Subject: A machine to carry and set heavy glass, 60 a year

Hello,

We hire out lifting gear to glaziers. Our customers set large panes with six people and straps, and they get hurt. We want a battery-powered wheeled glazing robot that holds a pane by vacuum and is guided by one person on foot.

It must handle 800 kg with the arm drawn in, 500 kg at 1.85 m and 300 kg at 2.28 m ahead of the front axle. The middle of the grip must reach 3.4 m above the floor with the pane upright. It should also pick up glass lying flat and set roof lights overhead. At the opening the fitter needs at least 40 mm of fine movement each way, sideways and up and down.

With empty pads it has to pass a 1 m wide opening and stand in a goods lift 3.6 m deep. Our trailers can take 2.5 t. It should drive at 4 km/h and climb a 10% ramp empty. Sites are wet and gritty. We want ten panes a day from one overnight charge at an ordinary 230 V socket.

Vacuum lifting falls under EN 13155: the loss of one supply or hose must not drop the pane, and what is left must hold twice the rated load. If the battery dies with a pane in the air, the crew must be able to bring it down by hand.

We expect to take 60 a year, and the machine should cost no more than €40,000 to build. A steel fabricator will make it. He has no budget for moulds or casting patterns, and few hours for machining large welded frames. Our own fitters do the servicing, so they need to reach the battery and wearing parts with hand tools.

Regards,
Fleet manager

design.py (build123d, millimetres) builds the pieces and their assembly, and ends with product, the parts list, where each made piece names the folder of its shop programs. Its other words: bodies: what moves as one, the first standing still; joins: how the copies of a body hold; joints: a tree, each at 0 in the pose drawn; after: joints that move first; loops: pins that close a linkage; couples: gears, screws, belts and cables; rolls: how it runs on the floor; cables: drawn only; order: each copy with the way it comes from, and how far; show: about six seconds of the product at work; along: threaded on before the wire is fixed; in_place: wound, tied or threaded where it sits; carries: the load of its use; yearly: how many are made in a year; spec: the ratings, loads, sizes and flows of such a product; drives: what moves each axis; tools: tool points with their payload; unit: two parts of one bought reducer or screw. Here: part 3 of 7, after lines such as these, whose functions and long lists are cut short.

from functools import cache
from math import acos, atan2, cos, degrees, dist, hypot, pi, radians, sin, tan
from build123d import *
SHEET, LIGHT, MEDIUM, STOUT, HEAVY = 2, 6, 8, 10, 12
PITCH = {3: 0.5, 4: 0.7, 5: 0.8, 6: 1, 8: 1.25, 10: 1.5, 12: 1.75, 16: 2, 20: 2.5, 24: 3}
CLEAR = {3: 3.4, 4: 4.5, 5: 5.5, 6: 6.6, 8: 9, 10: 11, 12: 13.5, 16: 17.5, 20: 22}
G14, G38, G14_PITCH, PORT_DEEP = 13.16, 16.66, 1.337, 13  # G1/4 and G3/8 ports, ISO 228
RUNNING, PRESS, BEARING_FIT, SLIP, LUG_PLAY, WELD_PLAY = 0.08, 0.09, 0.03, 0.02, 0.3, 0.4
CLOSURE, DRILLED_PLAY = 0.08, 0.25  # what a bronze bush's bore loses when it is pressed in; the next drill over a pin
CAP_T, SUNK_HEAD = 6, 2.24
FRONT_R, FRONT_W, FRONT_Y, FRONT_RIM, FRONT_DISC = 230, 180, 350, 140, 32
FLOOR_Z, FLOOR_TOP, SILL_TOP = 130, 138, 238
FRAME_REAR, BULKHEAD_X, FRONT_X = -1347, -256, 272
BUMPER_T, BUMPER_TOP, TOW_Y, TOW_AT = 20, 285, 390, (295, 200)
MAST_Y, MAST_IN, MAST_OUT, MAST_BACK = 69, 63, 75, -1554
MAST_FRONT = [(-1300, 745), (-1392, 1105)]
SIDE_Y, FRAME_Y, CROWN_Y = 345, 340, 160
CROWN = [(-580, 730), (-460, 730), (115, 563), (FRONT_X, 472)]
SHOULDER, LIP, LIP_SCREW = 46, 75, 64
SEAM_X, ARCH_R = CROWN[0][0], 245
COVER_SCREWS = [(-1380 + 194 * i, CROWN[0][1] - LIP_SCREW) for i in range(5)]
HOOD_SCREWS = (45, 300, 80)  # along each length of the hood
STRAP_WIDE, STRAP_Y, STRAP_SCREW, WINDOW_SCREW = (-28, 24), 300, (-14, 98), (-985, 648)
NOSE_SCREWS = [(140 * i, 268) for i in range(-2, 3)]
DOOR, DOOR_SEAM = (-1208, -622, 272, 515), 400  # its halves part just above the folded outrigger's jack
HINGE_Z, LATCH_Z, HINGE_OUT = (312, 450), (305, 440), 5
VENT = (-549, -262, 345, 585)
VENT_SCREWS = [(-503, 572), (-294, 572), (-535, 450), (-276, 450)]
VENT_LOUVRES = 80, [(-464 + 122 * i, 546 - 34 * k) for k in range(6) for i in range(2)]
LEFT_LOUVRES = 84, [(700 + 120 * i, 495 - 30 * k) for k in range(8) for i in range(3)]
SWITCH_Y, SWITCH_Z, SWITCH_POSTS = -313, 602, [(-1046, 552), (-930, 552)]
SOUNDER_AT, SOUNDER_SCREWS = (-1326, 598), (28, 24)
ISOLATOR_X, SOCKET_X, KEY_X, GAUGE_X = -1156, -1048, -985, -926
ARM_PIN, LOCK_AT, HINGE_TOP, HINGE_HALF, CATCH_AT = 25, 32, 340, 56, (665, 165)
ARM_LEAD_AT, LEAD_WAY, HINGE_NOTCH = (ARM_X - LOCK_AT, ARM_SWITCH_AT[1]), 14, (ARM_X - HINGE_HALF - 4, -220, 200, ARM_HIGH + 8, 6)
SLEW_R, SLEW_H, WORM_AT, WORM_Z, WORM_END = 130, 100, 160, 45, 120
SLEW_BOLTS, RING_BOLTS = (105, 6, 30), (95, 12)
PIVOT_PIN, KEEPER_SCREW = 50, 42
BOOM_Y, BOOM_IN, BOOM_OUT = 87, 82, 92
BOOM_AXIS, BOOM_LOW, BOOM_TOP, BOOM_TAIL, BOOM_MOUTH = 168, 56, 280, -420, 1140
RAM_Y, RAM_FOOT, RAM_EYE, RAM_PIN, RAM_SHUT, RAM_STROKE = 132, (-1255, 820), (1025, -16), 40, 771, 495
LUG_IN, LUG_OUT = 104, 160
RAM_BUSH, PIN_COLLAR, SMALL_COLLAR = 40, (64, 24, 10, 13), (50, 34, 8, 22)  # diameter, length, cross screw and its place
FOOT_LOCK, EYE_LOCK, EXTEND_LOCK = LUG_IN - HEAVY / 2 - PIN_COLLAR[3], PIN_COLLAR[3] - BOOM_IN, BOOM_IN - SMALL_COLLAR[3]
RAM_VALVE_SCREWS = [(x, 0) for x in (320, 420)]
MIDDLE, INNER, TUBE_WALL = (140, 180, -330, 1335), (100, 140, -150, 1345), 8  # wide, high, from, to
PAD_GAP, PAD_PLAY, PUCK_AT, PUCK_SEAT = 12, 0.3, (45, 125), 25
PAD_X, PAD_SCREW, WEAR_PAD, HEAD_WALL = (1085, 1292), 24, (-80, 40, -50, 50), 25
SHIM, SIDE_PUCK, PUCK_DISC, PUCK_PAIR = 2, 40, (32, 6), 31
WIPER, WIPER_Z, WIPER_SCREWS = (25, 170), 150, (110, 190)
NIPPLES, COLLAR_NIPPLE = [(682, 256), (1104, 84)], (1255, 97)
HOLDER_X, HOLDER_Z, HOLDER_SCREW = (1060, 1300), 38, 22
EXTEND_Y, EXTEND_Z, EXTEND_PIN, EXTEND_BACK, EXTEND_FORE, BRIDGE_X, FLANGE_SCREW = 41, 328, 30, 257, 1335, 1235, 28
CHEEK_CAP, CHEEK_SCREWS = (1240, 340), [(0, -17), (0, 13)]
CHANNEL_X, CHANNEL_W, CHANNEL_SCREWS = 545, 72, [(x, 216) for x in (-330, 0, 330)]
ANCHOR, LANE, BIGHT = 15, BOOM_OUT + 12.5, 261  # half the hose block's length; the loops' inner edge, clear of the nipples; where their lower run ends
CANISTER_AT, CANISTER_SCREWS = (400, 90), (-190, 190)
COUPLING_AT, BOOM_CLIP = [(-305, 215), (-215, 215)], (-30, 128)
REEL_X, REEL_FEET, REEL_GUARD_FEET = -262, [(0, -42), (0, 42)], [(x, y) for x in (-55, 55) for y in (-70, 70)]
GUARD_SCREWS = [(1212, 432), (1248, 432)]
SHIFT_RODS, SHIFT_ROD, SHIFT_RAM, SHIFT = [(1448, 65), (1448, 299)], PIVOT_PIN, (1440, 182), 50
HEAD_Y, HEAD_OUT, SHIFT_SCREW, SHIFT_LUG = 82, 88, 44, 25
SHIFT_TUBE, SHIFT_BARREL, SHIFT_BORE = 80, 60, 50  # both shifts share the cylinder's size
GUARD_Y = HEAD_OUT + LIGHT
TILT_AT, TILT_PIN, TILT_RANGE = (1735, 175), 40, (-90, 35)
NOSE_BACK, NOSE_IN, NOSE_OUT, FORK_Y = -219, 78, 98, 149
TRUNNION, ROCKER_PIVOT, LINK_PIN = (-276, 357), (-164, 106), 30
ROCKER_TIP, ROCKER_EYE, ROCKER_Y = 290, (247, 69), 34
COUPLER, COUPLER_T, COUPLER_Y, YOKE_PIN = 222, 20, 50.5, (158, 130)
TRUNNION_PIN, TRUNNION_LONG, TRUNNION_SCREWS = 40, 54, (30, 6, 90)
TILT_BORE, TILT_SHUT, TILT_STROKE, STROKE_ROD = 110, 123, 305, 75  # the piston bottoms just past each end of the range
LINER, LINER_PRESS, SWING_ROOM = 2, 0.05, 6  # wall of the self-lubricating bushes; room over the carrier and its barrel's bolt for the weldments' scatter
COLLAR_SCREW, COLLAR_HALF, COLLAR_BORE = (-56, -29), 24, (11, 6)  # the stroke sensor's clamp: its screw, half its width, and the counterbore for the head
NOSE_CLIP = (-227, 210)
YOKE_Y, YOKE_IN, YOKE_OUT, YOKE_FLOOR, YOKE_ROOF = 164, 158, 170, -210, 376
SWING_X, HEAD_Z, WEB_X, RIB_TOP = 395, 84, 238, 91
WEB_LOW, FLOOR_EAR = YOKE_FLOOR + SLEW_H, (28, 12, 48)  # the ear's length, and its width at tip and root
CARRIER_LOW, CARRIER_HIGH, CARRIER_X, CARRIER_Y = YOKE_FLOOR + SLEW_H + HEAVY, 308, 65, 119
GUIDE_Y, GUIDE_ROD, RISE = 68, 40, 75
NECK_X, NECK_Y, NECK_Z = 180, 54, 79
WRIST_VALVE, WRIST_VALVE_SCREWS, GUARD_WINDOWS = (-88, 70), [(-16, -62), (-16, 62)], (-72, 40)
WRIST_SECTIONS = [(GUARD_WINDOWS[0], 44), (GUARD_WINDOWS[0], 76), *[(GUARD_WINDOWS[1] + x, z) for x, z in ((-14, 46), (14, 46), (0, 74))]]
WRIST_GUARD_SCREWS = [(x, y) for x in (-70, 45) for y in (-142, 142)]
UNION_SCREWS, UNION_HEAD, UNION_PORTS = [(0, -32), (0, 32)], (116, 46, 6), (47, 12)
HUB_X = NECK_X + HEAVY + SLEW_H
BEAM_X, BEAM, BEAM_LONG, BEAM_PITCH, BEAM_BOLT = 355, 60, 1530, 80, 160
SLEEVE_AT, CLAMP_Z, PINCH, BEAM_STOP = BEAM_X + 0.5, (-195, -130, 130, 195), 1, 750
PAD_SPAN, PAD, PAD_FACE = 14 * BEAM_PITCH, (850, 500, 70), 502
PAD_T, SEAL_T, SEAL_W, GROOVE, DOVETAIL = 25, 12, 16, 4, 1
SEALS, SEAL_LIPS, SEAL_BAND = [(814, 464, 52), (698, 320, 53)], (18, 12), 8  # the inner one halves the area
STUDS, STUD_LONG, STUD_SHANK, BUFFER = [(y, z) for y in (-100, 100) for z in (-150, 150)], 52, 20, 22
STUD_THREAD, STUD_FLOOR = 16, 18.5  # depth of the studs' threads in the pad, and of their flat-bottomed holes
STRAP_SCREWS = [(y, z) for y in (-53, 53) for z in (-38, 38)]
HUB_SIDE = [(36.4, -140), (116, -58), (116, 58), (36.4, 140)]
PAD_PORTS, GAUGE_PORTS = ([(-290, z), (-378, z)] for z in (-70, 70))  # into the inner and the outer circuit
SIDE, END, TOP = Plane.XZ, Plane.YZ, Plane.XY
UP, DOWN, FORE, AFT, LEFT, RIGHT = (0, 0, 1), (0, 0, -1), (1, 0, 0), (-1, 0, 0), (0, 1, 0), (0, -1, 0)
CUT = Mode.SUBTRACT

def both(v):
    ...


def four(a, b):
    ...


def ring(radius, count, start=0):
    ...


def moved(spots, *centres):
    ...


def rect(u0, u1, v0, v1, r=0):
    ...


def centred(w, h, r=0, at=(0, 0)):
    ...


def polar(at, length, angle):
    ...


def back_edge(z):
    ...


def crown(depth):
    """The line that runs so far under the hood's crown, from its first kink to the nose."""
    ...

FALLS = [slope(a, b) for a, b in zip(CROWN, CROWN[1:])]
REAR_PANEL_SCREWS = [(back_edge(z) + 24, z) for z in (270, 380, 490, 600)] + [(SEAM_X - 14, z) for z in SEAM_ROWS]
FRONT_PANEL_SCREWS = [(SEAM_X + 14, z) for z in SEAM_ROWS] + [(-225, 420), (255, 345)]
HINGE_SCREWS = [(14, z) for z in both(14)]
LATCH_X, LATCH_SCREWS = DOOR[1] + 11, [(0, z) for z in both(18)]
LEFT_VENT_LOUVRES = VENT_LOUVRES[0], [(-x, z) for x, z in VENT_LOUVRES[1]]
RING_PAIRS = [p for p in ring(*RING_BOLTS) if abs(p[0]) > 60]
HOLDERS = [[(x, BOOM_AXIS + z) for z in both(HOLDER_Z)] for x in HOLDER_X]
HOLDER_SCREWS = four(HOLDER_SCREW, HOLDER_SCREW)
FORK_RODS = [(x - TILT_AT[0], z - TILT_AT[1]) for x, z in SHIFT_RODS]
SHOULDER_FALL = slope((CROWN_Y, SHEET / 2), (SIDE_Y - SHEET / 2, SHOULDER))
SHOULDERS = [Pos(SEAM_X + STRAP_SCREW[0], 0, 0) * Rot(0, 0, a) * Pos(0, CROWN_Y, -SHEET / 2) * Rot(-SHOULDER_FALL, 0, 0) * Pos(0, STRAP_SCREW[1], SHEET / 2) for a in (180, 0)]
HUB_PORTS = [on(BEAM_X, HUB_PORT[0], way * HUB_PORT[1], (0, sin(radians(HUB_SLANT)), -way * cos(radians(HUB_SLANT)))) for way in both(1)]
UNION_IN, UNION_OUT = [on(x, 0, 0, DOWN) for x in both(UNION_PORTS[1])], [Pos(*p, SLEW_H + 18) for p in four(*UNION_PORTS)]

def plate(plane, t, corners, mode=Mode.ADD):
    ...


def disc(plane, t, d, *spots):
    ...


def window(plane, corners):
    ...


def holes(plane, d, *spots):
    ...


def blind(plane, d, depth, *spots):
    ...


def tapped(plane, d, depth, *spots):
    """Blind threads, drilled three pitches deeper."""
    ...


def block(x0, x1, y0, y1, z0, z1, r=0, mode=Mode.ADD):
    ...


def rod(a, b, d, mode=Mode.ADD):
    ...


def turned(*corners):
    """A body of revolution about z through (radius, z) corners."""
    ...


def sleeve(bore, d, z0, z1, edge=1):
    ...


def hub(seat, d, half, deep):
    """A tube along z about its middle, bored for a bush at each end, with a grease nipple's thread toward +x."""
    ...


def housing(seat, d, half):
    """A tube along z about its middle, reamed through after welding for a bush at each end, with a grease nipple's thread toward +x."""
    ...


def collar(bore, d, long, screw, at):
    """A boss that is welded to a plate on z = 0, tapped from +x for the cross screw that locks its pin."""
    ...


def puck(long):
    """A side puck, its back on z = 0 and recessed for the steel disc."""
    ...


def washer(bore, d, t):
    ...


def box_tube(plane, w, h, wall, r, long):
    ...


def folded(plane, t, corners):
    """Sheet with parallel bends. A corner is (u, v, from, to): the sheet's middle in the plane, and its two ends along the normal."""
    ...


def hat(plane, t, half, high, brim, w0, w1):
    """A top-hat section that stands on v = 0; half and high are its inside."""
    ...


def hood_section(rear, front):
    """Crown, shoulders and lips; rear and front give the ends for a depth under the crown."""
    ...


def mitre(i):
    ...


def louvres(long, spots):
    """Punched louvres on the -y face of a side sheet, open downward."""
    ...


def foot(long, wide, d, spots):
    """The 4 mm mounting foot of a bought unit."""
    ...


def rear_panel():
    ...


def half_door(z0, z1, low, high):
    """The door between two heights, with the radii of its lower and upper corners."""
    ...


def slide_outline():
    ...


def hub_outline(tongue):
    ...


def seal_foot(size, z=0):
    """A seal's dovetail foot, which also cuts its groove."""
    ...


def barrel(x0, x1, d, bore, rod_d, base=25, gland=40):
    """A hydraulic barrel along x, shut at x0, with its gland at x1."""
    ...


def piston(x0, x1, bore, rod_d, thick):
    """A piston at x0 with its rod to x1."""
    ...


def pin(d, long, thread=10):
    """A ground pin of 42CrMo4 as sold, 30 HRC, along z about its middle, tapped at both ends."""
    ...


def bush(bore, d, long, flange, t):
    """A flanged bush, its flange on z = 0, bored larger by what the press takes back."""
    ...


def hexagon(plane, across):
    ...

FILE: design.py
@cache
def make_grommet():
    # Grommet
    with BuildPart() as part:
        turned((24, 3), (32, 3, 2), (32, 0), (28, 0), (28, -MEDIUM), (29.2, -MEDIUM), (27, -MEDIUM - 3), (24, -MEDIUM - 3))
    return part.part


# Covers


@cache
def make_top_cover():
    with BuildPart() as part:
        hood_section(lambda d: back_edge(CROWN[0][1] - d), lambda d: SEAM_X - 1)
        window(TOP, rect(-1500, MAST_FRONT[0][0] + 14, -MAST_OUT - 3, MAST_OUT + 3, 4))
        holes(SIDE, CLEAR[6], *[(x, -LIP_SCREW) for x, z in COVER_SCREWS])
        for at in SHOULDERS:
            holes(Plane(at), CLEAR[6])
    return part.part


@cache
def make_seam_strap():
    # Shuts the seam from below, and the hood laps on it
    kink = (CROWN_Y - SHEET * tan(radians(SHOULDER_FALL / 2)), 1.5 * SHEET)
    half = [kink, polar(kink, STRAP_Y - CROWN_Y, SHOULDER_FALL)]
    with BuildPart() as part:
        folded(END, SHEET, [(y, -d, *[SEAM_X + x for x in STRAP_WIDE]) for y, d in [(-y, d) for y, d in half[::-1]] + half])
        for at in SHOULDERS:
            holes(Plane(at), CLEAR[6])
    return part.part


@cache
def make_hood_top():
    # The hood's three lengths are mitred and welded
    with BuildPart() as part:
        hood_section(lambda d: 1, lambda d: dist(*CROWN[0:2]) - (d + 1) * mitre(0) - 0.05)
        holes(SIDE, CLEAR[6], (HOOD_SCREWS[0], -LIP_SCREW))
    return part.part


@cache
def make_hood_slope():
    with BuildPart() as part:
        hood_section(lambda d: (d + 1) * mitre(0) + 0.05, lambda d: dist(*CROWN[1:3]) - (d + 1) * mitre(1) - 0.05)
        holes(SIDE, CLEAR[6], (HOOD_SCREWS[1], -LIP_SCREW))
    return part.part


@cache
def make_hood_nose():
    with BuildPart() as part:
        hood_section(lambda d: (d + 1) * mitre(1) + 0.05, lambda d: dist(*CROWN[2:4]) - (d - 1) * tan(radians(FALLS[2])))
        holes(SIDE, CLEAR[6], (HOOD_SCREWS[2], -LIP_SCREW))
    return part.part


@cache
def make_nose_panel():
    top, shoulder = CROWN[-1][1], crown(SHOULDER - 1)[-1][1]
    with BuildPart() as part:
        plate(END, SHEET, [(-SIDE_Y, 250, 10), (SIDE_Y, 250, 10), (SIDE_Y, shoulder, 3), (CROWN_Y, top), (-CROWN_Y, top), (-SIDE_Y, shoulder, 3)])
        holes(END, CLEAR[6], *NOSE_SCREWS)
    return part.part


@cache
def make_right_panel():
    with BuildPart() as part:
        plate(SIDE, SHEET, rear_panel())
        window(SIDE, rect(*DOOR, 17))
        window(SIDE, centred(74, 70, 8, (ISOLATOR_X, SWITCH_Z - 6)))
        window(SIDE, centred(198, 80, 10, (KEY_X - 3, SWITCH_Z)))
        holes(SIDE, CLEAR[6], *REAR_PANEL_SCREWS, *SWITCH_POSTS)
        holes(SIDE, CLEAR[4], WINDOW_SCREW, *moved(four(*SOUNDER_SCREWS), SOUNDER_AT))
        holes(SIDE, CLEAR[4], *[(DOOR[0] - u, z + v) for z in HINGE_Z for u, v in HINGE_SCREWS])
        holes(SIDE, CLEAR[4], *moved(LATCH_SCREWS, *[(LATCH_X, z) for z in LATCH_Z]))
    return part.part


@cache
def make_left_panel():
    # Drawn from outside, so that x runs to the rear
    with BuildPart() as part:
        plate(SIDE, SHEET, [(-x, z) for x, z in rear_panel()])
        holes(SIDE, CLEAR[6], *[(-x, z) for x, z in REAR_PANEL_SCREWS])
        louvres(*LEFT_LOUVRES)
    return part.part


@cache
def make_front_panel():
    with BuildPart() as part:
        plate(SIDE, SHEET, [(SEAM_X + 1, SILL_TOP + 1), (0, SILL_TOP + 1), (0, BUMPER_TOP + 1), (FRONT_X, BUMPER_TOP + 1), *crown(LIP + 1)[::-1], (SEAM_X + 1, CROWN[0][1] - LIP - 1)])
        holes(SIDE, 2 * ARCH_R, (0, FRONT_R))
        window(SIDE, rect(BULKHEAD_X - HEAVY / 2 - 4, -200, 200, HINGE_TOP + 4))
        window(SIDE, rect(*HINGE_NOTCH))
        window(SIDE, rect(VENT[0] + 28, VENT[1] - 28, VENT[2] + 12, VENT[3] - 26, 10))
        holes(SIDE, CLEAR[6], *FRONT_PANEL_SCREWS, *VENT_SCREWS)
    return part.part


@cache
def make_vent_panel():
    with BuildPart() as part:
        plate(SIDE, SHEET, rect(*VENT, 15))
        holes(SIDE, CLEAR[6], *VENT_SCREWS)
        louvres(*VENT_LOUVRES)
    return part.part


@cache
def make_left_vent_panel():
    with BuildPart() as part:
        plate(SIDE, SHEET, rect(-VENT[1], -VENT[0], *VENT[2:], 15))
        holes(SIDE, CLEAR[6], *[(-x, z) for x, z in VENT_SCREWS])
        louvres(*LEFT_VENT_LOUVRES)
    return part.part


@cache
def make_lower_door():
    with BuildPart() as part:
        half_door(DOOR[2] + 2, DOOR_SEAM - 1, 15, 0)
    return part.part


@cache
def make_upper_door():
    # Swings out over the folded outrigger's jack, and frees the hand pump
    with BuildPart() as part:
        half_door(DOOR_SEAM + 1, DOOR[3] - 2, 0, 15)
    return part.part


@cache
def make_hinge_leaf():
    # The fixed leaf, with the pin; the door stops against its heel at about 145°
    with BuildPart() as part:
        block(-22, -5.2, -25, 25, 0, 2)
        block(-9, -5, -25, 25, 0, 12)
        for y in both(19):
            block(-6, 0, y - 6, y + 6, 0, HINGE_OUT)
            rod((0, y - 6, HINGE_OUT), (0, y + 6, HINGE_OUT), 9)
        rod((0, -25, HINGE_OUT), (0, 25, HINGE_OUT), 4)
        holes(TOP, CLEAR[4], *[(-u, v) for u, v in HINGE_SCREWS])
    return part.part


@cache
def make_door_leaf():
    with BuildPart() as part:
        block(5.2, 22, -25, 25, 0, 2)
        block(0, 6, -12.8, 12.8, 0, 2)
        rod((0, -12.8, HINGE_OUT), (0, 12.8, HINGE_OUT), 9)
        holes(SIDE, 4.1, (0, HINGE_OUT))
        holes(TOP, CLEAR[4], *HINGE_SCREWS)
    return part.part


@cache
def make_latch_base():
    # Sits on the panel in front of the door
    with BuildPart() as part:
        block(-10, 10, -24, 24, 0, 2, 3)
        for y in both(9):
            block(-6, 6, y - 1.5, y + 1.5, 2, 14)
        block(6, 9, -10.5, 10.5, 2, 16)
        rod((0, -9, 8), (0, 9, 8), 4)
        holes(TOP, CLEAR[4], *LATCH_SCREWS)
    return part.part


@cache
def make_latch_lever():
    # Snaps over centre onto the door
    with BuildPart() as part:
        plate(SIDE, 14.6, [(5, 3, 4.9), (5, 13, 4.9), (-30, 13), (-78, 9, 2), (-78, 4), (-40, 4), (-36, 0), (-22, 0), (-18, 3)])
        holes(SIDE, 4.1, (0, 8))
    return part.part


# Outer boom


@cache
def make_boom_side():
    with BuildPart() as part:
        plate(SIDE, STOUT, [(BOOM_TAIL, BOOM_TOP, 8), (BOOM_TAIL + 10, 100, 25), (30, -108, 94), (150, BOOM_LOW - 6, 40), (950, BOOM_LOW - 6, 50), (1000, -58, 30), (1058, -58, 30), (BOOM_MOUTH, 75), (BOOM_MOUTH, BOOM_TOP + 6),
                            (325, BOOM_TOP + 6, 20), (240, 436, 44), (170, 436, 44), (105, BOOM_TOP + 6, 40)])
        holes(SIDE, PIVOT_PIN + LUG_PLAY)
        holes(SIDE, RAM_PIN + LUG_PLAY, RAM_EYE)
        holes(SIDE, EXTEND_PIN + LUG_PLAY, (EXTEND_BACK, EXTEND_Z))
        holes(SIDE, 30.3, (205, 392))
        holes(SIDE, SIDE_PUCK + LUG_PLAY, *HOLDERS[0])
        holes(SIDE, 6, *moved(HOLDER_SCREWS, *HOLDERS[0]), *moved(CHANNEL_SCREWS, (CHANNEL_X, 0)), *[(CANISTER_AT[0] + x, CANISTER_AT[1]) for x in CANISTER_SCREWS], *COUPLING_AT, BOOM_CLIP, *NIPPLES)
        tapped(END.offset(BOOM_MOUTH), 6, 14, *[(0, z) for z in WIPER_SCREWS])
    return part.part


@cache
def make_boom_floor():
    with BuildPart() as part:
        plate(TOP, STOUT, rect(BOOM_TAIL + 95, BOOM_MOUTH - 12, -BOOM_IN, BOOM_IN))
        holes(TOP, 8, *moved(four(PAD_SCREW, PAD_SCREW), (PAD_X[0], 0)))
    return part.part


@cache
def make_boom_roof():
    with BuildPart() as part:
        plate(TOP, STOUT, rect(BOOM_TAIL + 8, BOOM_MOUTH, -BOOM_IN, BOOM_IN))
        holes(TOP, 8, *moved(four(PAD_SCREW, PAD_SCREW), (PAD_X[0], 0)))
        holes(TOP, 6, *moved(REEL_FEET + REEL_GUARD_FEET, (REEL_X, 0)))
    return part.part


@cache
def make_boom_end():
    with BuildPart() as part:
        plate(END, LIGHT, rect(-BOOM_IN, BOOM_IN, 108, BOOM_TOP - STOUT))
    return part.part


@cache
def make_pivot_boss():
    with BuildPart() as part:
        disc(SIDE, HEAVY, 128)
        holes(SIDE, PIVOT_PIN + LUG_PLAY)
        holes(SIDE, 8, *[(x, 0) for x in both(KEEPER_SCREW)])
    return part.part

@cache
def make_eye_spacer():
    with BuildPart() as part:
        sleeve(RAM_PIN + LUG_PLAY, 62, 0, LUG_IN + HEAVY / 2 - BOOM_OUT)
    return part.part


@cache
def make_eye_bridge():
    with BuildPart() as part:
        plate(TOP, HEAVY, centred(64, LUG_OUT - HEAVY / 2 - BOOM_OUT))
    return part.part


@cache
def make_eye_lug():
    with BuildPart() as part:
        plate(SIDE, HEAVY, [(-36, -36, 35), (36, -36, 35), (36, 78, 6), (-36, 78, 6)])
        holes(SIDE, RAM_PIN + LUG_PLAY)
    return part.part


@cache
def make_pivot_pin():
    with BuildPart() as part:
        pin(PIVOT_PIN, 2 * (BOOM_OUT + HEAVY), 12)
    return part.part


@cache
def make_keeper():
    # Holds a pin endwise
    with BuildPart() as part:
        plate(TOP, LIGHT, centred(2 * KEEPER_SCREW + 28, 30, 14))
        disc(TOP, LIGHT, 62)
        holes(TOP, CLEAR[12])
        holes(TOP, CLEAR[8], *[(x, 0) for x in both(KEEPER_SCREW)])
    return part.part


@cache
def make_lift_pin():
    # Hard chromed; a cross screw keeps it from turning in the lugs, by one hole at the mast's foot and by the other on the boom
    with BuildPart() as part:
        pin(RAM_PIN, 2 * LUG_OUT + HEAVY, 12)
        holes(SIDE, CLEAR[PIN_COLLAR[2]], (0, FOOT_LOCK), (0, EYE_LOCK))
    return part.part


@cache
def make_pin_collar():
    # Pin collar
    with BuildPart() as part:
        collar(RAM_PIN, *PIN_COLLAR)
    return part.part


@cache
def make_lift_bush():
    # Lift bush
    with BuildPart() as part:
        sleeve(RAM_PIN, RAM_PIN + 2 * LINER + LINER_PRESS, *both(RAM_BUSH / 2), 0.5)
    return part.part


@cache
def make_lift_barrel():
    with BuildPart() as part:
        disc(SIDE, 43, 68)
        block(0, 56, -21.5, 21.5, -30, 30)
        rod((600, 0, 0), (645, 0, 0), 104)
        barrel(55, 645, 100, 80, 50, 22, 36)
        block(300, 440, -24, 24, 44, 96, 4)
        rod((80, 0, 60), (590, 0, 60), 14)
        for x in (85, 585):
            rod((x, 0, 45), (x, 0, 68), 24)
        holes(SIDE, RAM_PIN + 2 * LINER)
        blind(TOP.offset(96), 8, 16, *RAM_VALVE_SCREWS)
    return part.part


@cache
def make_lift_valve():
    with BuildPart() as part:
        block(290, 450, -22, 22, 96, 128, 4)
        rod((262, 0, 112), (478, 0, 112), 20)
        holes(TOP, CLEAR[8], *RAM_VALVE_SCREWS)
    return part.part


@cache
def make_lift_rod():
    with BuildPart() as part:
        disc(SIDE, 43, 64)
        block(-50, 0, -21.5, 21.5, -25, 25)
        piston(77.5 - RAM_SHUT, -45, 80, 50, 36)
        holes(SIDE, RAM_PIN + 2 * LINER)
    return part.part


@cache
def make_hose_channel():
    # Open on top; its taller back wall takes the screws
    with BuildPart() as part:
        folded(END, SHEET, [(y, z, -346, 346) for y, z in [(-1, 228), (-1, 153), (-CHANNEL_W, 153), (-CHANNEL_W, 202)]])
        holes(SIDE, CLEAR[6], *CHANNEL_SCREWS)
    return part.part


@cache
def make_hose_block():
    with BuildPart() as part:
        foot(32, 24, 6, [(0, 0)])
        block(-ANCHOR, ANCHOR, -59, -7, 0, CHANNEL_W - 5, 2)
    return part.part


@cache
def make_manual_canister():
    with BuildPart() as part:
        foot(2 * CANISTER_SCREWS[1] + 34, 40, 6, [(x, 0) for x in CANISTER_SCREWS])
        rod((-172, 0, 42), (160, 0, 42), 78)
        rod((-176, 0, 43), (-112, 0, 43), 84)
        rod((-169, 0, 42), (157, 0, 42), 72, CUT)
    return part.part


@cache
def make_coupling():
    with BuildPart() as part:
        foot(52, 26, 6, [(0, 0)])
        block(10, 26, -13, 13, 4, 56)
        rod((20, -38, 62), (20, 38, 62), 30)
    return part.part


@cache
def make_coupling_nipple():
    with BuildPart() as part:
        rod((20, 38, 62), (20, 90, 62), 22)
        rod((20, 62, 62), (20, 84, 62), 28)
    return part.part


@cache
def make_coupling_tail():
    with BuildPart() as part:
        rod((20, -95, 62), (20, -38, 62), 22)
    return part.part


@cache
def make_hose_clamp():
    with BuildPart() as part:
        foot(32, 24, 6, [(0, 0)])
        block(-16, 16, 10, 76, 0, 38, 2)
        plate(END, 40, rect(13, 73, 3, 35, 14), CUT)
    return part.part


@cache
def make_length_sensor():
    with BuildPart() as part:
        foot(70, 102, 6, REEL_FEET)
        rod((0, -30, 52), (0, 30, 52), 92)
        block(-30, 30, -30, 30, 4, 30)
        rod((30, 0, 70), (150, 0, 70), 20)
    return part.part


@cache
def make_sensor_guard():
    with BuildPart() as part:
        hat(END, SHEET, 54, 122, 80, -78, 175)
        window(SIDE, [(80, -10), (190, -10), (190, 92), (80, 92, 8)])
        holes(TOP, CLEAR[6], *REEL_GUARD_FEET)
    return part.part


# Telescope


@cache
def make_middle_tube():
    wide, high, back, front = MIDDLE
    with BuildPart() as part:
        box_tube(END.offset((back + front) / 2), wide, high, TUBE_WALL, 16, front - back)
        holes(TOP, PUCK_SEAT, *[(back + x, 0) for x in PUCK_AT])
        holes(SIDE, PUCK_SEAT, *[(back + PUCK_AT[0], z) for z in both(PUCK_PAIR)])
        holes(TOP, 8, *moved(four(PAD_SCREW, PAD_SCREW), (PAD_X[1], 0)))
        holes(SIDE, SIDE_PUCK + 2, *[(HOLDER_X[1], z) for z in both(HOLDER_Z)])
        holes(SIDE, 4.5, (COLLAR_NIPPLE[0], COLLAR_NIPPLE[1] - BOOM_AXIS))
    return part.part


@cache
def make_diaphragm():
    # Leads the tail pucks' load into the tube's sides; the deepest is welded first
    with BuildPart() as part:
        plate(END, MEDIUM, centred(*[side - 2 * TUBE_WALL - WELD_PLAY for side in MIDDLE[:2]], TUBE_WALL))
    return part.part


@cache
def make_inner_tube():
    wide, high, back, front = INNER
    with BuildPart() as part:
        box_tube(END.offset((back + front) / 2), wide, high, TUBE_WALL, 16, front - back)
        holes(TOP, PUCK_SEAT, *[(back + x, 0) for x in PUCK_AT])
        holes(SIDE, PUCK_SEAT, *[(back + PUCK_AT[0], z) for z in both(PUCK_PAIR)])
    return part.part


@cache
def make_collar():
    with BuildPart() as part:
        plate(SIDE, STOUT, [(1190, 100), (1240, 56, 20), (1305, 56, 20), (MIDDLE[3] + 4, 85), (MIDDLE[3] + 4, BOOM_AXIS + MIDDLE[1] / 2), (1190, BOOM_AXIS + MIDDLE[1] / 2)])
        holes(SIDE, SIDE_PUCK + LUG_PLAY, *HOLDERS[1])
        holes(SIDE, 6, *moved(HOLDER_SCREWS, *HOLDERS[1]), COLLAR_NIPPLE)
    return part.part


@cache
def make_bridge_cheek():
    with BuildPart() as part:
        plate(SIDE, STOUT, [(1196, 212), (1264, 212), (1264, EXTEND_Z + 44, 6), (1216, EXTEND_Z + 44, 6), (1216, 280), (1196, 262)])
        holes(SIDE, 6, *moved(CHEEK_SCREWS, CHEEK_CAP))
    return part.part


@cache
def make_cheek_cap():
    # A zinc shield that takes the rub of the hoses off the bridge's painted corner
    with BuildPart() as part:
        plate(SIDE, LIGHT, [(-26, 27, 5), (-26, -10, 6), (0, -34, 12), (26, -10, 6), (26, 27, 5)])
        holes(SIDE, CLEAR[6], *CHEEK_SCREWS)
    return part.part


@cache
def make_guard_arm():
    # Reaches back from the inner boom's head, so that the hose guard travels with the tilt cylinder's loop
    eye = (EXTEND_FORE, EXTEND_Z)
    with BuildPart() as part:
        plate(SIDE, LIGHT, [polar(eye, 28, 45), (1268, 446, 10), (1196, 446, 6), (1196, 404, 6), (1250, 404, 20), polar(eye, 28, 220)])
        disc(SIDE, LIGHT, 56, eye)
        holes(SIDE, EXTEND_PIN + LUG_PLAY, eye)
        holes(SIDE, 6, *GUARD_SCREWS)
    return part.part


@cache
def make_cylinder_bridge():
    # Both extension barrels are bolted to it
    with BuildPart() as part:
        plate(END, HEAVY, rect(-MIDDLE[0] / 2 - STOUT, MIDDLE[0] / 2 + STOUT, BOOM_AXIS + MIDDLE[1] / 2, EXTEND_Z + 44))
        window(END, [(EXTEND_Y - 17, 400), (EXTEND_Y - 17, EXTEND_Z - 17, 16), (EXTEND_Y + 17, EXTEND_Z - 17, 16), (EXTEND_Y + 17, 400)])
        holes(END, 7, (0, EXTEND_Z + 16))
        holes(END, CLEAR[8], *moved(four(FLANGE_SCREW, FLANGE_SCREW), *[(y, EXTEND_Z) for y in both(EXTEND_Y)]))
    return part.part


@cache
def make_hose_guard():
    half = GUARD_Y + SHEET / 2
    with BuildPart() as part:
        folded(END, SHEET, [(y, z, 1040, 1275) for y, z in [(-half, 370), (-half, 449), (half, 449), (half, 370)]])
        window(SIDE, [(1155, 360), (1290, 360), (1290, 418), (1155, 418, 6)])
        holes(SIDE, CLEAR[6], *GUARD_SCREWS)
    return part.part


@cache
def make_slide_puck():
    # Pressed into the tail of a boom section, over its shims; z = 0 is the tube's face
    top = PAD_GAP - PAD_PLAY
    with BuildPart() as part:
        turned((0, -7), (12, -7), (12.54, -6), (12.54, SHIM), (30, SHIM), (30, top - 2), (28, top), (0, top))
    return part.part


@cache
def make_puck_shim():
    # A pack of 0.5 leaves, 0 to 4 thick to suit the tubes as measured; it is drawn as one
    with BuildPart() as part:
        disc(TOP.offset(SHIM / 2), SHIM, 60)
        holes(TOP, 25.5)
    return part.part


@cache
def make_wear_pad():
    # Top and bottom of each mouth; the tips of four screws, threaded in the steel, keep it in place
    with BuildPart() as part:
        block(*WEAR_PAD, 0, PAD_GAP - PAD_PLAY - SHIM, 6)
        holes(TOP, 8.2, *four(PAD_SCREW, PAD_SCREW))
    return part.part


@cache
def make_pad_shim():
    # Behind each wear pad, 0 to 4 thick, to set the play and take up wear; the pack is drawn as one leaf
    with BuildPart() as part:
        block(*WEAR_PAD, 0, SHIM, 6)
        holes(TOP, 8.4, *four(PAD_SCREW, PAD_SCREW))
    return part.part


@cache
def make_mouth_wiper():
    # Keeps grit from the middle tube's flanks; y = 0 is the middle of the boom's side
    side, long = WIPER
    inner = MIDDLE[0] / 2 + 0.5 - BOOM_Y
    with BuildPart() as part:
        block(-side / 2, side / 2, inner, inner + side, -long / 2, long / 2)
        holes(END, 9.2, *[(0, z) for z in both(WIPER_SCREWS[1] - WIPER_Z)])
    return part.part


@cache
def make_wiper_sleeve():
    # Takes the screw's load off the nylon
    with BuildPart() as part:
        turned((3.3, -WIPER[0]), (4.5, -WIPER[0]), (4.5, 0), (6.5, 0), (6.5, 1.5), (3.3, 1.5))
    return part.part


@cache
def make_grease_nipple():
    with BuildPart() as part:
        extrude(hexagon(TOP, 7), amount=3)
        turned((0, -5.5), (3, -5.5), (3, 3), (2.2, 5), (3.25, 7.5), (2, 10), (0, 10))
    return part.part


@cache
def make_side_puck():
    # Side puck
    with BuildPart() as part:
        puck(STOUT + PAD_GAP - PAD_PLAY)
    return part.part


@cache
def make_long_side_puck():
    # Long side puck
    with BuildPart() as part:
        puck(STOUT + TUBE_WALL + PAD_GAP - PAD_PLAY)
    return part.part


@cache
def make_puck_disc():
    # Spreads the setting screw's push
    with BuildPart() as part:
        disc(TOP.offset(-PUCK_DISC[1] / 2), PUCK_DISC[1], PUCK_DISC[0] - 0.4)
    return part.part


@cache
def make_puck_holder():
    # Its screw sets the side play, and a thin nut locks it
    with BuildPart() as part:
        plate(TOP.offset(STOUT / 2), STOUT, centred(64, 64, 3))
        holes(TOP, 10)
        holes(TOP, CLEAR[6], *four(HOLDER_SCREW, HOLDER_SCREW))
    return part.part


@cache
def make_first_barrel():
    # x = 0 is its flange; the rod points back
    with BuildPart() as part:
        plate(END.offset(-7.5), 15, centred(74, 74, 6))
        barrel(0, -865, 68, 50, 32, 120)
        block(-720, -560, -20, 20, 28, 66, 4)
        rod((-840, 0, 42), (-40, 0, 42), 12)
        for x in (-835, -45):
            rod((x, 0, 28), (x, 0, 50), 20)
        blind(END, 8, 15, *four(FLANGE_SCREW, FLANGE_SCREW))
    return part.part


@cache
def make_first_rod():
    with BuildPart() as part:
        disc(SIDE, 34, 52)
        piston(BRIDGE_X - 122 - EXTEND_BACK, 15, 50, 32, 35)
        holes(SIDE, EXTEND_PIN)
    return part.part


@cache
def make_second_barrel():
    # x = 0 is its flange; the rod points forward
    with BuildPart() as part:
        plate(END.offset(-7.5), 15, centred(74, 74, 6))
        barrel(-620, 0, 68, 50, 32)
        block(-420, -260, -20, 20, 28, 66, 4)
        rod((-600, 0, 42), (-40, 0, 42), 12)
        for x in (-595, -45):
            rod((x, 0, 28), (x, 0, 50), 20)
        blind(END, 8, 15, *four(FLANGE_SCREW, FLANGE_SCREW))
    return part.part


@cache
def make_second_rod():
    with BuildPart() as part:
        disc(SIDE, 34, 52)
        piston(BRIDGE_X - 593 - EXTEND_FORE, -15, 50, 32, 35)
        holes(SIDE, EXTEND_PIN)
    return part.part


@cache
def make_rear_extension_pin():
    # Flush with the boom's sides, so that the hose loops roll past; a cross screw holds it, and its threads take a puller
    with BuildPart() as part:
        pin(EXTEND_PIN, 2 * BOOM_OUT)
        holes(SIDE, CLEAR[SMALL_COLLAR[2]], (0, EXTEND_LOCK))
    return part.part


@cache
def make_small_pin_collar():
    # Small pin collar
    with BuildPart() as part:
        collar(EXTEND_PIN, *SMALL_COLLAR)
    return part.part


@cache
def make_front_extension_pin():
    with BuildPart() as part:
        pin(EXTEND_PIN, 2 * GUARD_Y)
    return part.part


@cache
def make_head_plate():
    # Ends the inner boom and carries the side shift
    with BuildPart() as part:
        plate(SIDE, HEAVY, [(INNER[3], 62), (1385, 6, 30), (1500, 12, 44), (1500, 352, 44), polar((EXTEND_FORE, EXTEND_Z), 30, 90), polar((EXTEND_FORE, EXTEND_Z), 30, 220), (INNER[3], 272)])
        disc(SIDE, HEAVY, 60, (EXTEND_FORE, EXTEND_Z))
        holes(SIDE, SHIFT_TUBE + WELD_PLAY, *SHIFT_RODS)
        holes(SIDE, SHIFT_BARREL + 1, SHIFT_RAM)
        holes(SIDE, 10, *[(SHIFT_RAM[0], SHIFT_RAM[1] + z) for z in both(SHIFT_SCREW)])
        holes(SIDE, EXTEND_PIN + LUG_PLAY, (EXTEND_FORE, EXTEND_Z))
    return part.part


@cache
def make_head_wall():
    with BuildPart() as part:
        plate(END, HEAD_WALL, rect(HEAVY / 2 - HEAD_Y, HEAD_Y - HEAVY / 2, 70, 270))
    return part.part


@cache
def make_shift_tube():
    # Seats two bushes of the pivot's size
    with BuildPart() as part:
        housing(60, SHIFT_TUBE, HEAD_OUT)
    return part.part


@cache
def make_guide_tube():
    # Seats two guide bushes
    with BuildPart() as part:
        housing(50, 70, HEAD_OUT)
    return part.part


@cache
def make_guide_bush():
    with BuildPart() as part:
        bush(GUIDE_ROD, 50, 40, 60, 4)
    return part.part


@cache
def make_shift_barrel():
    # x = 0 is the face of its flange
    with BuildPart() as part:
        plate(END.offset(-HEAVY / 2), HEAVY, centred(SHIFT_BARREL + 2, 2 * SHIFT_SCREW + 24, 12))
        barrel(-HEAVY, 2 * HEAD_OUT + 8, SHIFT_BARREL, SHIFT_BORE, 22, 24, 36)
        holes(END, CLEAR[10], *[(0, z) for z in both(SHIFT_SCREW)])
    return part.part


@cache
def make_shift_rod():
    with BuildPart() as part:
        piston(66 - HEAD_OUT - FORK_Y - HEAVY / 2, 0, SHIFT_BORE, 22, 26)
        blind(END, 12, 24)
    return part.part


# Nose and tilt linkage


@cache
def make_nose_wall():
    with BuildPart() as part:
        plate(END, HEAVY, rect(HEAVY / 2 - FORK_Y, FORK_Y - HEAVY / 2, -160, 160))
    return part.part


@cache
def make_fork_plate():
    # Holds the ends of the side shift's rods
    (x, low), (_, high), front = *FORK_RODS, NOSE_BACK + HEAVY
    with BuildPart() as part:
        plate(SIDE, HEAVY, [(front, low - 54, 10), (front, high + 50, 10), (x, high + 47), (x, high - 47), (x + 34, high - 47, 14), (x + 34, low + 47, 14), (x, low + 47), (x, low - 47)])
        disc(SIDE, HEAVY, 94, *FORK_RODS)
        holes(SIDE, SHIFT_ROD + LUG_PLAY, *FORK_RODS)
    return part.part


@cache
def make_fork_boss():
    with BuildPart() as part:
        disc(SIDE, LIGHT, 82)
        holes(SIDE, SHIFT_ROD + LUG_PLAY)
    return part.part


@cache
def make_shift_lug():
    with BuildPart() as part:
        plate(SIDE, SHIFT_LUG, [(-22, -22, 20), (78, -40), (78, 40), (-22, 22, 20)])
        holes(SIDE, CLEAR[12])
    return part.part


@cache
def make_nose_cheek():
    # Its horn carries the tilt cylinder, and leaves the wall's weld in a wide radius
    front, t = NOSE_BACK + HEAVY / 2, NOSE_OUT - NOSE_IN
    with BuildPart() as part:
        plate(SIDE, t, [(front, -152), (-110, -48, 40), (0, -48), polar((0, 0), 48, 42), polar(TRUNNION, 50, 42), polar(TRUNNION, 50, 203), (-264, 202, 10), (front, 184, 30)])
        disc(SIDE, t, 96)
        disc(SIDE, t, 100, TRUNNION)
        holes(SIDE, 70 + WELD_PLAY)
        holes(SIDE, LINK_PIN + DRILLED_PLAY, ROCKER_PIVOT)
        holes(SIDE, TRUNNION_PIN + DRILLED_PLAY, TRUNNION)
        holes(SIDE, 42, (-108, 8))
        holes(SIDE, 8, *moved(ring(*TRUNNION_SCREWS), TRUNNION))
        holes(SIDE, 6, NOSE_CLIP)
    return part.part


@cache
def make_nose_rib():
    with BuildPart() as part:
        plate(TOP, MEDIUM, [(0, 0), (62, 0), (62, 8), (8, 40), (0, 40)])
    return part.part


@cache
def make_tilt_hub():
    with BuildPart() as part:
        hub(50, 70, YOKE_IN - 4.5, 42)
    return part.part


@cache
def make_shift_guide():
    with BuildPart() as part:
        pin(SHIFT_ROD, 2 * (FORK_Y + HEAVY / 2 + LIGHT), 12)
    return part.part


@cache
def make_rod_cap():
    with BuildPart() as part:
        washer(CLEAR[12], SHIFT_ROD + 8, CAP_T)
    return part.part


@cache
def make_tilt_pin():
    with BuildPart() as part:
        pin(TILT_PIN, 2 * YOKE_OUT, 12)
    return part.part


@cache
def make_rocker_plate():
    eye = ROCKER_EYE
    with BuildPart() as part:
        plate(SIDE, HEAVY, [polar((0, 0), 42, -80), (150, -12, 300), polar((ROCKER_TIP, 0), 34, -95), polar((ROCKER_TIP, 0), 34, 32), polar(eye, 34, 32), polar(eye, 34, 105), (190, 70, 30), (90, 64, 200), polar((0, 0), 42, 105)])
        disc(SIDE, HEAVY, 84)
        disc(SIDE, HEAVY, 68, eye, (ROCKER_TIP, 0))
        holes(SIDE, 58 + WELD_PLAY)
        holes(SIDE, LINK_PIN + LUG_PLAY, eye, (ROCKER_TIP, 0))
    return part.part


@cache
def make_rocker_hub():
    with BuildPart() as part:
        hub(38, 58, NOSE_IN - 4.5, 32)
    return part.part


@cache
def make_link_bush():
    with BuildPart() as part:
        bush(LINK_PIN, 38, 30, 48, 4)
    return part.part


@cache
def make_coupler():
    with BuildPart() as part:
        plate(TOP.offset(COUPLER_T / 2), COUPLER_T, rect(-36, COUPLER + 36, -36, 36, 35.5))
        holes(TOP, LINK_PIN + 2 * LINER, (0, 0), (COUPLER, 0))
    return part.part


@cache
def make_coupler_bush():
    with BuildPart() as part:
        sleeve(LINK_PIN, LINK_PIN + 2 * LINER + LINER_PRESS, 0, COUPLER_T, 0.5)
    return part.part


@cache
def make_rocker_pin():
    with BuildPart() as part:
        pin(LINK_PIN, 2 * NOSE_OUT)
    return part.part


@cache
def make_rod_pin():
    with BuildPart() as part:
        pin(LINK_PIN, 2 * ROCKER_Y + HEAVY)
    return part.part


@cache
def make_coupler_pin():
    with BuildPart() as part:
        pin(LINK_PIN, 2 * COUPLER_Y + COUPLER_T + 1)
    return part.part


@cache
def make_yoke_pin():
    with BuildPart() as part:
        pin(LINK_PIN, 2 * YOKE_OUT)
    return part.part


@cache
def make_trunnion():
    # Flanged pin for the tilt cylinder and the top of the carrier, ground and hard chromed
    r = (TRUNNION_PIN - RUNNING) / 2
    with BuildPart() as part:
        turned((0, -TRUNNION_LONG), (r - 1.5, -TRUNNION_LONG), (r, 1.5 - TRUNNION_LONG), (r, 0), (39, 0), (39, 7), (38, 8), (0, 8))
        holes(TOP, CLEAR[8], *ring(*TRUNNION_SCREWS))
    return part.part


@cache
def make_tilt_barrel():
    # x = 0 is the trunnion, whose sockets lie in the solid gland
    r = TILT_BORE / 2 + 5
    with BuildPart() as part:
        disc(SIDE, 2 * NOSE_IN - 1, 66)
        rod((-35, 0, 0), (35, 0, 0), 2 * r + 6)
        rod((-432, 0, 0), (-412, 0, 0), 2 * r + 4)
        barrel(-430, 35, 2 * r, TILT_BORE, 36, 33, 92)
        block(-300, -150, r - 4, r + 32, -20, 20, 4)
        block(-260, -200, -12, 12, r - 3, r + 6, 3)
        for face in (SIDE, -SIDE):
            blind(face.offset(NOSE_OUT), TRUNNION_PIN, TRUNNION_LONG + 1)
    return part.part


@cache
def make_tilt_rod():
    with BuildPart() as part:
        disc(SIDE, 2 * ROCKER_Y - HEAVY - 1, 58)
        piston(-520, -20, TILT_BORE, 36, 35)
        holes(SIDE, LINK_PIN)
    return part.part


@cache
def make_tilt_sensor():
    # Rides on the rod's end; its screw's head lies flush, so that the rocker's plates pass it
    with BuildPart() as part:
        block(-72, -40, *both(COLLAR_HALF), -36, STROKE_ROD + 9, 4)
        rod((-480, 0, STROKE_ROD), (-60, 0, STROKE_ROD), 16)
        holes(END, 36)
        window(END, rect(-1, 1, -40, 0))
        holes(SIDE, 6, COLLAR_SCREW)
        blind(SIDE.offset(COLLAR_HALF), CLEAR[6], COLLAR_HALF, COLLAR_SCREW)
        blind(SIDE.offset(COLLAR_HALF), *COLLAR_BORE, COLLAR_SCREW)
    return part.part


# Wrist


@cache
def make_yoke_side():
    low, high = YOKE_FLOOR - HEAVY - 8, YOKE_ROOF + HEAVY + 10
    with BuildPart() as part:
        plate(SIDE, HEAVY, [(0, -48), (98, -48, 8), (98, -186, 10), (185, low, 10), (462, low), (462, -186), (258, -80, 30), (WEB_X, -36, 30), (WEB_X, 306, 12), (442, 354), (442, high, 4), (200, high, 10), (98, 298, 10), (98, 140, 10), polar((0, 0), 48, 135)])
        disc(SIDE, HEAVY, 96)
        holes(SIDE, TILT_PIN + LUG_PLAY)
        holes(SIDE, LINK_PIN + LUG_PLAY, YOKE_PIN)
        holes(SIDE, 66, (168, 226), (168, 4))
        window(SIDE, centred(136, 94, 32, (SWING_X - WORM_AT, YOKE_FLOOR + WORM_Z)))
    return part.part


@cache
def make_yoke_floor():
    # x from the swing axis
    back, (long, tip, root) = -195, FLOOR_EAR
    half = [(124, 70, 40), (70, YOKE_IN, 0), (back - long, YOKE_IN, 0), (back - long, YOKE_IN - tip, 0), (back, YOKE_IN - root, 20)]
    with BuildPart() as part:
        plate(TOP, HEAVY, half + [(x, -y, r) for x, y, r in half[::-1]])
        holes(TOP, CLEAR[12], *ring(*SLEW_BOLTS))
        holes(TOP, 8, *WRIST_VALVE_SCREWS)
        holes(TOP, 6, *WRIST_GUARD_SCREWS)
    return part.part


@cache
def make_yoke_roof():
    with BuildPart() as part:
        plate(TOP, HEAVY, rect(-185, 46, -YOKE_IN, YOKE_IN))
        holes(TOP, TRUNNION_PIN + LUG_PLAY)
        holes(TOP, 8, *ring(*TRUNNION_SCREWS))
    return part.part


@cache
def make_yoke_web():
    # Reaches down to the swing drive, so that the sides don't sway under a swung load
    with BuildPart() as part:
        plate(END, HEAVY, rect(-YOKE_IN, YOKE_IN, WEB_LOW, 290))
    return part.part


@cache
def make_yoke_rib():
    # Stiffens the web under the couplers' lugs
    with BuildPart() as part:
        plate(TOP, HEAVY, rect(160, WEB_X - HEAVY / 2, -YOKE_IN, YOKE_IN))
    return part.part


@cache
def make_yoke_lug():
    # Carries the pin close beside each coupler
    with BuildPart() as part:
        plate(SIDE, HEAVY, [(YOKE_PIN[0] - 36, RIB_TOP, 30), (WEB_X - HEAVY / 2, RIB_TOP), (WEB_X - HEAVY / 2, 220), (YOKE_PIN[0] - 36, 158, 34)])
        holes(SIDE, LINK_PIN + LUG_PLAY, YOKE_PIN)
    return part.part


@cache
def make_wrist_valve():
    # Each coil's override button faces a window of the guard
    back, front = WRIST_VALVE
    with BuildPart() as part:
        block(-46, 14, -74, 74, 0, 4, 4)
        holes(TOP, CLEAR[8], *WRIST_VALVE_SCREWS)
        block(back + 12, front, -50, 50, 4, 16, 4)
        block(back, front, -50, 50, 16, 92, 4)
        for x, z in WRIST_SECTIONS:
            rod((x, -104, z), (x, 104, z), 26)
            rod((x, -110, z), (x, 110, z), 10)
    return part.part


@cache
def make_valve_guard():
    with BuildPart() as part:
        hat(END, 3, 120, 112, 156, -120, 85)
        for x in GUARD_WINDOWS:
            window(SIDE, centred(56, 76, 27.5, (x, 60)))
        holes(TOP, CLEAR[6], *WRIST_GUARD_SCREWS)
    return part.part


@cache
def make_carrier_floor():
    with BuildPart() as part:
        disc(TOP, HEAVY, 236)
        plate(TOP, HEAVY, centred(2 * CARRIER_X, 2 * CARRIER_Y + HEAVY + 10, 8))
        holes(TOP, CLEAR[12], *RING_PAIRS)
        holes(TOP, GUIDE_ROD + LUG_PLAY, *[(0, y) for y in both(GUIDE_Y)])
        holes(TOP, 32)
    return part.part


@cache
def make_carrier_side():
    with BuildPart() as part:
        plate(SIDE, HEAVY, rect(-CARRIER_X, CARRIER_X, CARRIER_LOW, CARRIER_HIGH))
        holes(SIDE, 40.5, *[(12, 108 + 116 * i) for i in (-1, 0, 1)])
    return part.part


@cache
def make_carrier_roof():
    with BuildPart() as part:
        plate(TOP, HEAVY, centred(2 * CARRIER_X, 2 * CARRIER_Y + HEAVY, 8))
        holes(TOP, GUIDE_ROD + LUG_PLAY, *[(0, y) for y in both(GUIDE_Y)])
        holes(TOP, 8, *four(KEEPER_SCREW, GUIDE_Y))
        holes(TOP, CLEAR[12])
    return part.part


@cache
def make_carrier_boss():
    with BuildPart() as part:
        sleeve(TRUNNION_PIN + 2 * LINER, 66, CARRIER_HIGH + HEAVY, YOKE_ROOF - SWING_ROOM - LINER)
    return part.part


@cache
def make_swing_bush():
    # It slides endwise on the trunnion, so that the slewing drive alone sets the carrier's height
    a, b = TRUNNION_PIN / 2, TRUNNION_PIN / 2 + LINER + LINER_PRESS / 2
    with BuildPart() as part:
        turned((a, -28), (b - 0.5, -28), (b, -27), (b, 0), (26.5, 0), (26.5, LINER), (a + 1, LINER), (a, LINER - 1))
    return part.part


@cache
def make_rise_guide():
    # Rise guide
    with BuildPart() as part:
        pin(GUIDE_ROD, CARRIER_HIGH - CARRIER_LOW + 2 * HEAVY - 1, 12)
    return part.part


@cache
def make_slide_floor():
    with BuildPart() as part:
        plate(TOP, HEAVY, slide_outline())
        holes(TOP, 70 + WELD_PLAY, *[(0, y) for y in both(GUIDE_Y)])
        holes(TOP, CLEAR[12])
    return part.part


@cache
def make_slide_roof():
    with BuildPart() as part:
        plate(TOP, HEAVY, slide_outline())
        holes(TOP, 70 + WELD_PLAY, *[(0, y) for y in both(GUIDE_Y)])
        holes(TOP, SHIFT_BARREL + 2)
        window(TOP, centred(36, 2 * GUIDE_Y))
        holes(TOP, 34, (120, 0))
    return part.part


@cache
def make_neck_side():
    with BuildPart() as part:
        plate(SIDE, HEAVY, rect(52, NECK_X, HEAVY / 2 - NECK_Z, NECK_Z - HEAVY / 2))
        holes(SIDE, 13, *[(104, z) for z in (-54, -26, 26, 54)], *[(156, z) for z in (-54, -18, 18, 54)])
    return part.part


@cache
def make_neck_flange():
    with BuildPart() as part:
        disc(END, HEAVY, 246)
        holes(END, CLEAR[12], *ring(*SLEW_BOLTS))
        holes(END, 48)
        holes(END, 5, *UNION_SCREWS)
    return part.part


@cache
def make_rise_barrel():
    # Hangs from the carrier's roof
    with BuildPart() as part:
        barrel(0, 218, SHIFT_BARREL, SHIFT_BORE, 22, 22, 20)
        blind(-END, 12, 18)
    return part.part


@cache
def make_rise_rod():
    with BuildPart() as part:
        piston(HEAD_Z - NECK_Z + HEAVY / 2 - CARRIER_HIGH + 23 + RISE, 0, SHIFT_BORE, 22, 24)
        blind(END, 12, 24)
    return part.part


@cache
def make_union_body():
    # Its two G1/4 ports face the neck, and its bearing holds the rotor endwise
    with BuildPart() as part:
        turned((0, 0), (39, 0), (39, 4), (24, 4), (24, 70), (10.05, 70), (10.05, 62.1), (15.1, 62.1), (15.1, 53.9), (10.05, 53.9), (10.05, 16), (0, 16))
        holes(TOP, CLEAR[5], *UNION_SCREWS)
        for port in UNION_IN:
            blind(Plane(port), G14, 11)
    return part.part


@cache
def make_union_rotor():
    # The hub drives its head, which has two G1/4 ports for each circuit, clear of the beam's sleeve
    with BuildPart() as part:
        turned((0, 16.1), (10, 16.1), (10, 54), (15, 54), (15, 62), (10, 62), (10, 70.1), (20, 70.1), (20, SLEW_H), (0, SLEW_H))
        plate(TOP.offset(SLEW_H + 4), 28, centred(*UNION_HEAD))
        for port in UNION_OUT:
            blind(Plane(port), G14, 11)
    return part.part


# Pad frame


@cache
def make_hub_back():
    with BuildPart() as part:
        disc(END, STOUT, 250)
        plate(END, STOUT, hub_outline(160))
        holes(END, CLEAR[12], *RING_PAIRS)
        window(END, centred(UNION_HEAD[0] + 1, UNION_HEAD[1] + 1, UNION_HEAD[2]))
    return part.part


@cache
def make_hub_front():
    # Four screws in it clamp the beam, and its two windows reach the union's tubes
    with BuildPart() as part:
        plate(END, MEDIUM, hub_outline(215))
        holes(END, 22, *RING_PAIRS)
        holes(END, 10, *[(0, z) for z in CLAMP_Z])
        for y in both(58):
            window(END, centred(36, 60, 10, (y, 0)))
    return part.part


@cache
def make_hub_side():
    with BuildPart() as part:
        folded(END, 4, [(y, z, HUB_X + STOUT, SLEEVE_AT + 35) for y, z in HUB_SIDE])
        for port in HUB_PORTS:
            blind(Plane(port).offset(1), G38, 6)
    return part.part


@cache
def make_beam_sleeve():
    with BuildPart() as part:
        box_tube(TOP, BEAM + 10, BEAM + 10, 4.5, 8, 440)
        holes(SIDE, CLEAR[12], *[(BEAM_X - SLEEVE_AT, z) for z in both(BEAM_BOLT)])
        blind(END.offset(BEAM), CLEAR[12], BEAM, *[(0, z) for z in CLAMP_Z])
    return part.part


@cache
def make_beam():
    # A screw's head near each end keeps a loosened pad on it
    with BuildPart() as part:
        box_tube(TOP, BEAM, BEAM, 5, 8, BEAM_LONG)
        holes(SIDE, CLEAR[12], *[(0, BEAM_PITCH * i) for i in (-8.5, -7, *range(-4, 5, 2), 7, 8.5)])
        blind((-SIDE).offset(BEAM), 8, BEAM, *[(0, z) for z in both(BEAM_STOP)])
    return part.part


@cache
def make_beam_cap():
    with BuildPart() as part:
        plate(TOP.offset(1.5), 3, centred(BEAM, BEAM, 8))
        plate(TOP.offset(-4), 8, centred(BEAM - 10 + 0.06, BEAM - 10 + 0.06, 3))
    return part.part


@cache
def make_beam_pin():
    with BuildPart() as part:
        turned((0, 9), (8, 9), (9, 8), (9, 0), (6.5, 0), (6.5, -70.2), (5, -70.2), (5, -86.2), (0, -86.2))
        extrude(hexagon(TOP.offset(9), 6), amount=-5, mode=CUT)
    return part.part


@cache
def make_saddle_plate():
    with BuildPart() as part:
        plate(END, STOUT, centred(150, 124, 10))
        holes(END, 10, *STRAP_SCREWS)
    return part.part


@cache
def make_pad_disc():
    with BuildPart() as part:
        disc(END, HEAVY, 190)
        holes(END, 90)
        holes(END, 12.5, *STRAP_SCREWS)
    return part.part


@cache
def make_pad_spider():
    with BuildPart() as part:
        plate(END, STOUT, [(y * a, z * b, r) for a, b, way in ((1, 1, 1), (-1, 1, -1), (-1, -1, 1), (1, -1, -1)) for y, z, r in [(60, 20, 15), (130, 160, 16), (98, 182, 16), (15, 70, 10)][::way]])
        holes(END, STUD_SHANK + 0.6, *STUDS)
    return part.part

@cache
def make_beam_strap():
    # Its brim stands off the saddle plate, so that its screws pinch the beam; a shoulder screw sets the pad's place
    with BuildPart() as part:
        hat(Plane(x_dir=RIGHT, z_dir=UP, origin=(0, 0, 0)), 4, BEAM / 2 + 1, BEAM - PINCH, 74, -58, 58)
        holes(SIDE, CLEAR[12], (BEAM / 2 - PINCH, 0))
        holes(END, CLEAR[10], *STRAP_SCREWS)
    return part.part


@cache
def make_pad_stud():
    # Its shank floats in the spider between two buffers, so that the pad finds the glass; z = 0 is the spider's front
    r, end = STUD_SHANK / 2, -STOUT - BUFFER
    with BuildPart() as part:
        turned((6.25, end), (r - 1, end), (r, end + 1), (r, BUFFER), (15, BUFFER), (15, BUFFER + 3), (12, BUFFER + 6), (12, STUD_LONG - 0.5), (11.5, STUD_LONG), (6.25, STUD_LONG))
    return part.part


@cache
def make_pad_buffer():
    # 25 long when free, and drawn as fitted
    with BuildPart() as part:
        sleeve(STUD_SHANK + 0.2, 30, 0, BUFFER)
    return part.part


@cache
def make_stud_washer():
    with BuildPart() as part:
        washer(10.5, 30, 2.5)
    return part.part


@cache
def make_pad_plate():
    with BuildPart() as part:
        plate(TOP.offset(PAD_T / 2), PAD_T, centred(*PAD))
        for seal in SEALS:
            add(seal_foot(seal, PAD_T - GROOVE), mode=CUT)
        # The studs' holes lie under the inner seal's groove, so they end flat and leave it tight
        blind(-TOP, 10, STUD_THREAD, *STUDS)
        blind(-TOP, 10 - PITCH[10], STUD_FLOOR, *STUDS)
        holes(TOP, G14, *PAD_PORTS, *GAUGE_PORTS)
    return part.part
